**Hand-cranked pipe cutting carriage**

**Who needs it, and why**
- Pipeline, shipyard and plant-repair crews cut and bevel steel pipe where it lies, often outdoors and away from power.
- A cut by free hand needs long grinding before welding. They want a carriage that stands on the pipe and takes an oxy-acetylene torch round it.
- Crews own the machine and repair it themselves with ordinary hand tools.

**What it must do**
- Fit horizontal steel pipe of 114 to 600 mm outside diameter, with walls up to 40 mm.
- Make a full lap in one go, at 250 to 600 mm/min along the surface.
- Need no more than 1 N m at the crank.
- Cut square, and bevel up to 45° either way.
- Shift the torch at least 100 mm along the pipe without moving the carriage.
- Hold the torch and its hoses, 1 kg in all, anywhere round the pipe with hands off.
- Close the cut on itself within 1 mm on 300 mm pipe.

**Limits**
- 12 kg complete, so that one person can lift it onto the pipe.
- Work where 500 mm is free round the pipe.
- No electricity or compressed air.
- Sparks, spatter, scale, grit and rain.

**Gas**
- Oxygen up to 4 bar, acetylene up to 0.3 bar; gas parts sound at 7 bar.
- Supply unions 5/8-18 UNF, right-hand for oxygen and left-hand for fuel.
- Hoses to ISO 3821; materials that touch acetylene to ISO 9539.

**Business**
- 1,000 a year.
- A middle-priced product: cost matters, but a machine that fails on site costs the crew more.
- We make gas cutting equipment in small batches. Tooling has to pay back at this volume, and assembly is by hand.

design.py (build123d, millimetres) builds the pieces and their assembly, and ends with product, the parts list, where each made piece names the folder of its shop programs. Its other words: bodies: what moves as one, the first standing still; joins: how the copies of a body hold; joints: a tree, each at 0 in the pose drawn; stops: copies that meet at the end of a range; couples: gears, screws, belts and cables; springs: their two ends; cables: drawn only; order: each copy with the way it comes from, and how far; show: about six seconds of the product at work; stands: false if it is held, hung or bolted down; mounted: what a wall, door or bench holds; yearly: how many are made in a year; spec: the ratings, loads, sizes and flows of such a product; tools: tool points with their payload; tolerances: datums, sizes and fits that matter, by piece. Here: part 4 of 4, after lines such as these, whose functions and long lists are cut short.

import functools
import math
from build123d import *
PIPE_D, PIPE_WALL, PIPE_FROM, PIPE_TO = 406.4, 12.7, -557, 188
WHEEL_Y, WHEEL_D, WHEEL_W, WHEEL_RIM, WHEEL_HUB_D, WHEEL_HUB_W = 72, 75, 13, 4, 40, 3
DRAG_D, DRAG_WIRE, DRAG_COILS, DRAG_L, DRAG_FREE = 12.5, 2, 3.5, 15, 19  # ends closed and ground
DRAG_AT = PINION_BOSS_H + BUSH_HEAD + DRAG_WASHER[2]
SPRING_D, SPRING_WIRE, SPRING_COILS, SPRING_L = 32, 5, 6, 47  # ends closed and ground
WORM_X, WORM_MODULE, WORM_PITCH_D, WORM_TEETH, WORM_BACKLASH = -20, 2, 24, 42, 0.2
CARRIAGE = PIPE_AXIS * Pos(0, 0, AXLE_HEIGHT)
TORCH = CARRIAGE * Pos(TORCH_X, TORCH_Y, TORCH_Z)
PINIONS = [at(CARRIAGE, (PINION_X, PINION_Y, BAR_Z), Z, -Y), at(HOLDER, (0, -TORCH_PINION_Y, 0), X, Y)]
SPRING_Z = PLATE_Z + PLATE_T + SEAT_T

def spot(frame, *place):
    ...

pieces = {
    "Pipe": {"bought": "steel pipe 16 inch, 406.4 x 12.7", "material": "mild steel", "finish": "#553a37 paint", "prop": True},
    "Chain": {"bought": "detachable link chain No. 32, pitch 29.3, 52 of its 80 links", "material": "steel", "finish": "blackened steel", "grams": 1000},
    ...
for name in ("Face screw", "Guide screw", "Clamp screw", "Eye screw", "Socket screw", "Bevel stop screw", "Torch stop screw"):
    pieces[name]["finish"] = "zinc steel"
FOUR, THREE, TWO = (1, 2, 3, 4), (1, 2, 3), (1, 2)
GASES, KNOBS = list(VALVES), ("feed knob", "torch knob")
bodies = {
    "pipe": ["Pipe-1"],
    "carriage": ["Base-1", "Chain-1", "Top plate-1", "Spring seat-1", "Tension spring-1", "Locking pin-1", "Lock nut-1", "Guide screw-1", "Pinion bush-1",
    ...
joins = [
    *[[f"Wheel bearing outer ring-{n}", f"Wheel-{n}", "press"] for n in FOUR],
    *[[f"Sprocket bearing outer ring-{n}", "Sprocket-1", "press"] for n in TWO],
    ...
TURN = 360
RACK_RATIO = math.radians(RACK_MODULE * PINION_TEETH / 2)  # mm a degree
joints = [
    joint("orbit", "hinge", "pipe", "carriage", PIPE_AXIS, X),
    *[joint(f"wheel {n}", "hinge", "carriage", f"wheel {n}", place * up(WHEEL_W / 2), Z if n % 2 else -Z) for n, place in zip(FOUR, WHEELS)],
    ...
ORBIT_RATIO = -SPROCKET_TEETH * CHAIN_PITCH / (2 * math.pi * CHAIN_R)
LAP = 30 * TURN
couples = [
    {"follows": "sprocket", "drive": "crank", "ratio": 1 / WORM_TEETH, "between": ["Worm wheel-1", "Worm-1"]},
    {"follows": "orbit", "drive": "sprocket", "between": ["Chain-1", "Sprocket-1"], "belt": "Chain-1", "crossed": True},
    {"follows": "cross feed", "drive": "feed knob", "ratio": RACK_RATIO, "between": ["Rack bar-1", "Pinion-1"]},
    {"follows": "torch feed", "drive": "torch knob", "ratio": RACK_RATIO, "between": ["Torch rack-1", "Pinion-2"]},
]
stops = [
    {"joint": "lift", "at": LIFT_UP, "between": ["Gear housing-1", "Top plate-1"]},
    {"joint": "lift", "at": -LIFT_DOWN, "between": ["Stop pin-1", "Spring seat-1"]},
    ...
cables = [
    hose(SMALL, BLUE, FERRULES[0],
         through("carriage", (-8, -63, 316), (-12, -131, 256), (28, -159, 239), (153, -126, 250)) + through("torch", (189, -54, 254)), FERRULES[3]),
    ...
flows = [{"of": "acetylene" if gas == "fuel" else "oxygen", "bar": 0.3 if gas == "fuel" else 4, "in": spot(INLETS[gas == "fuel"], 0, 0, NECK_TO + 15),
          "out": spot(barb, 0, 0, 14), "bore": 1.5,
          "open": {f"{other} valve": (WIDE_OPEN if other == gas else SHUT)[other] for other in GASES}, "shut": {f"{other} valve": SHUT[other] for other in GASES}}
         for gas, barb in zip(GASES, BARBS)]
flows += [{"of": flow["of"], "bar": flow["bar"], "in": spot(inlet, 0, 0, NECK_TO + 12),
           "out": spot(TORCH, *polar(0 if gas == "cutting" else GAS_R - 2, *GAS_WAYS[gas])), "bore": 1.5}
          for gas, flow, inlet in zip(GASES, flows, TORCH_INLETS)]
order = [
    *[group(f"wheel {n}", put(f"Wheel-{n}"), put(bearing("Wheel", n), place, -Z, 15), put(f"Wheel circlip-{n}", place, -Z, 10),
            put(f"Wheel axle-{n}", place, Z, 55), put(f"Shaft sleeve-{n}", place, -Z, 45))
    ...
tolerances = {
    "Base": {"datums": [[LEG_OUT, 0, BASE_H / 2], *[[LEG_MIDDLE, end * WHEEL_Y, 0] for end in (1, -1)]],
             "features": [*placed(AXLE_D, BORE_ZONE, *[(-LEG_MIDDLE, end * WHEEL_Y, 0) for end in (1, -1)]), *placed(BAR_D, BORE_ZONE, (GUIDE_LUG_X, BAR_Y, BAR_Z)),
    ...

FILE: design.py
product = {
    "name": "Hand-cranked chain pipe flame cutter",
    "yearly": 1000,
    "pieces": pieces,
    "bodies": bodies,
    "joins": joins,
    "joints": joints,
    "couples": couples,
    "stops": stops,
    "springs": [{"copy": "Tension spring-1", "from": ["carriage", spot(CARRIAGE, 0, 0, SPRING_Z)], "to": ["wing nut", spot(CARRIAGE, 0, 0, SPRING_Z + SPRING_L)]},
                *[{"copy": f"Drag spring-{n}", "from": [body, spot(place, 0, 0, DRAG_AT)], "to": [knob, spot(place, 0, 0, DRAG_AT + DRAG_L)]}
                  for n, body, knob, place in zip(TWO, ("carriage", "holder"), KNOBS, PINIONS)]],
    "cables": cables,
    "order": order,
    "tolerances": tolerances,
    "tools": [{"on": "Torch holder-1", "at": spot(TORCH, 0, 0, 0), "payload_kg": 1}],  # the torch with its hoses
    "show": [
        {"move": {"tension": 3 * TURN, "lift": -6}, "seconds": 0.4},
        {"move": {"tension": 0, "lift": 0}, "seconds": 0.5},
        {"move": {"feed knob": 620, "bevel": 30}, "seconds": 1},
        {"move": {"torch knob": -140, "cutting valve": 150}, "seconds": 0.6},
        {"move": {"crank": LAP, **{f"wheel {n}": LAP / WORM_TEETH * ORBIT_RATIO * PIPE_D / WHEEL_D for n in FOUR}}, "seconds": 4, "steady": True},
    ],
    "stands": False,
    "mounted": ["Pipe-1"],
    "spec": {
        "grams": 10500,
        "mates": [["Oxygen inlet-1", "5/8-18"], ["Fuel inlet-1", "5/8-18"]],
        "work": [{"drive": "feed knob", "by": "finger", "out": "cross feed", "travel": TURN * RACK_RATIO, "newtons": 50},
                 {"drive": "torch knob", "by": "finger", "out": "torch feed", "travel": TURN * RACK_RATIO, "newtons": 40}],  # one turn, against the drag that holds the setting
        "loads": [{"joint": "sprocket", "newton_metres": 14}, {"joint": "crank", "newton_metres": 1}, {"in": "Manifold-1", "bar": 7}, {"in": "Torch head-1", "bar": 7}],
        "hot": {"Cutting tip-1": 250},
        "flows": flows,
    },
}
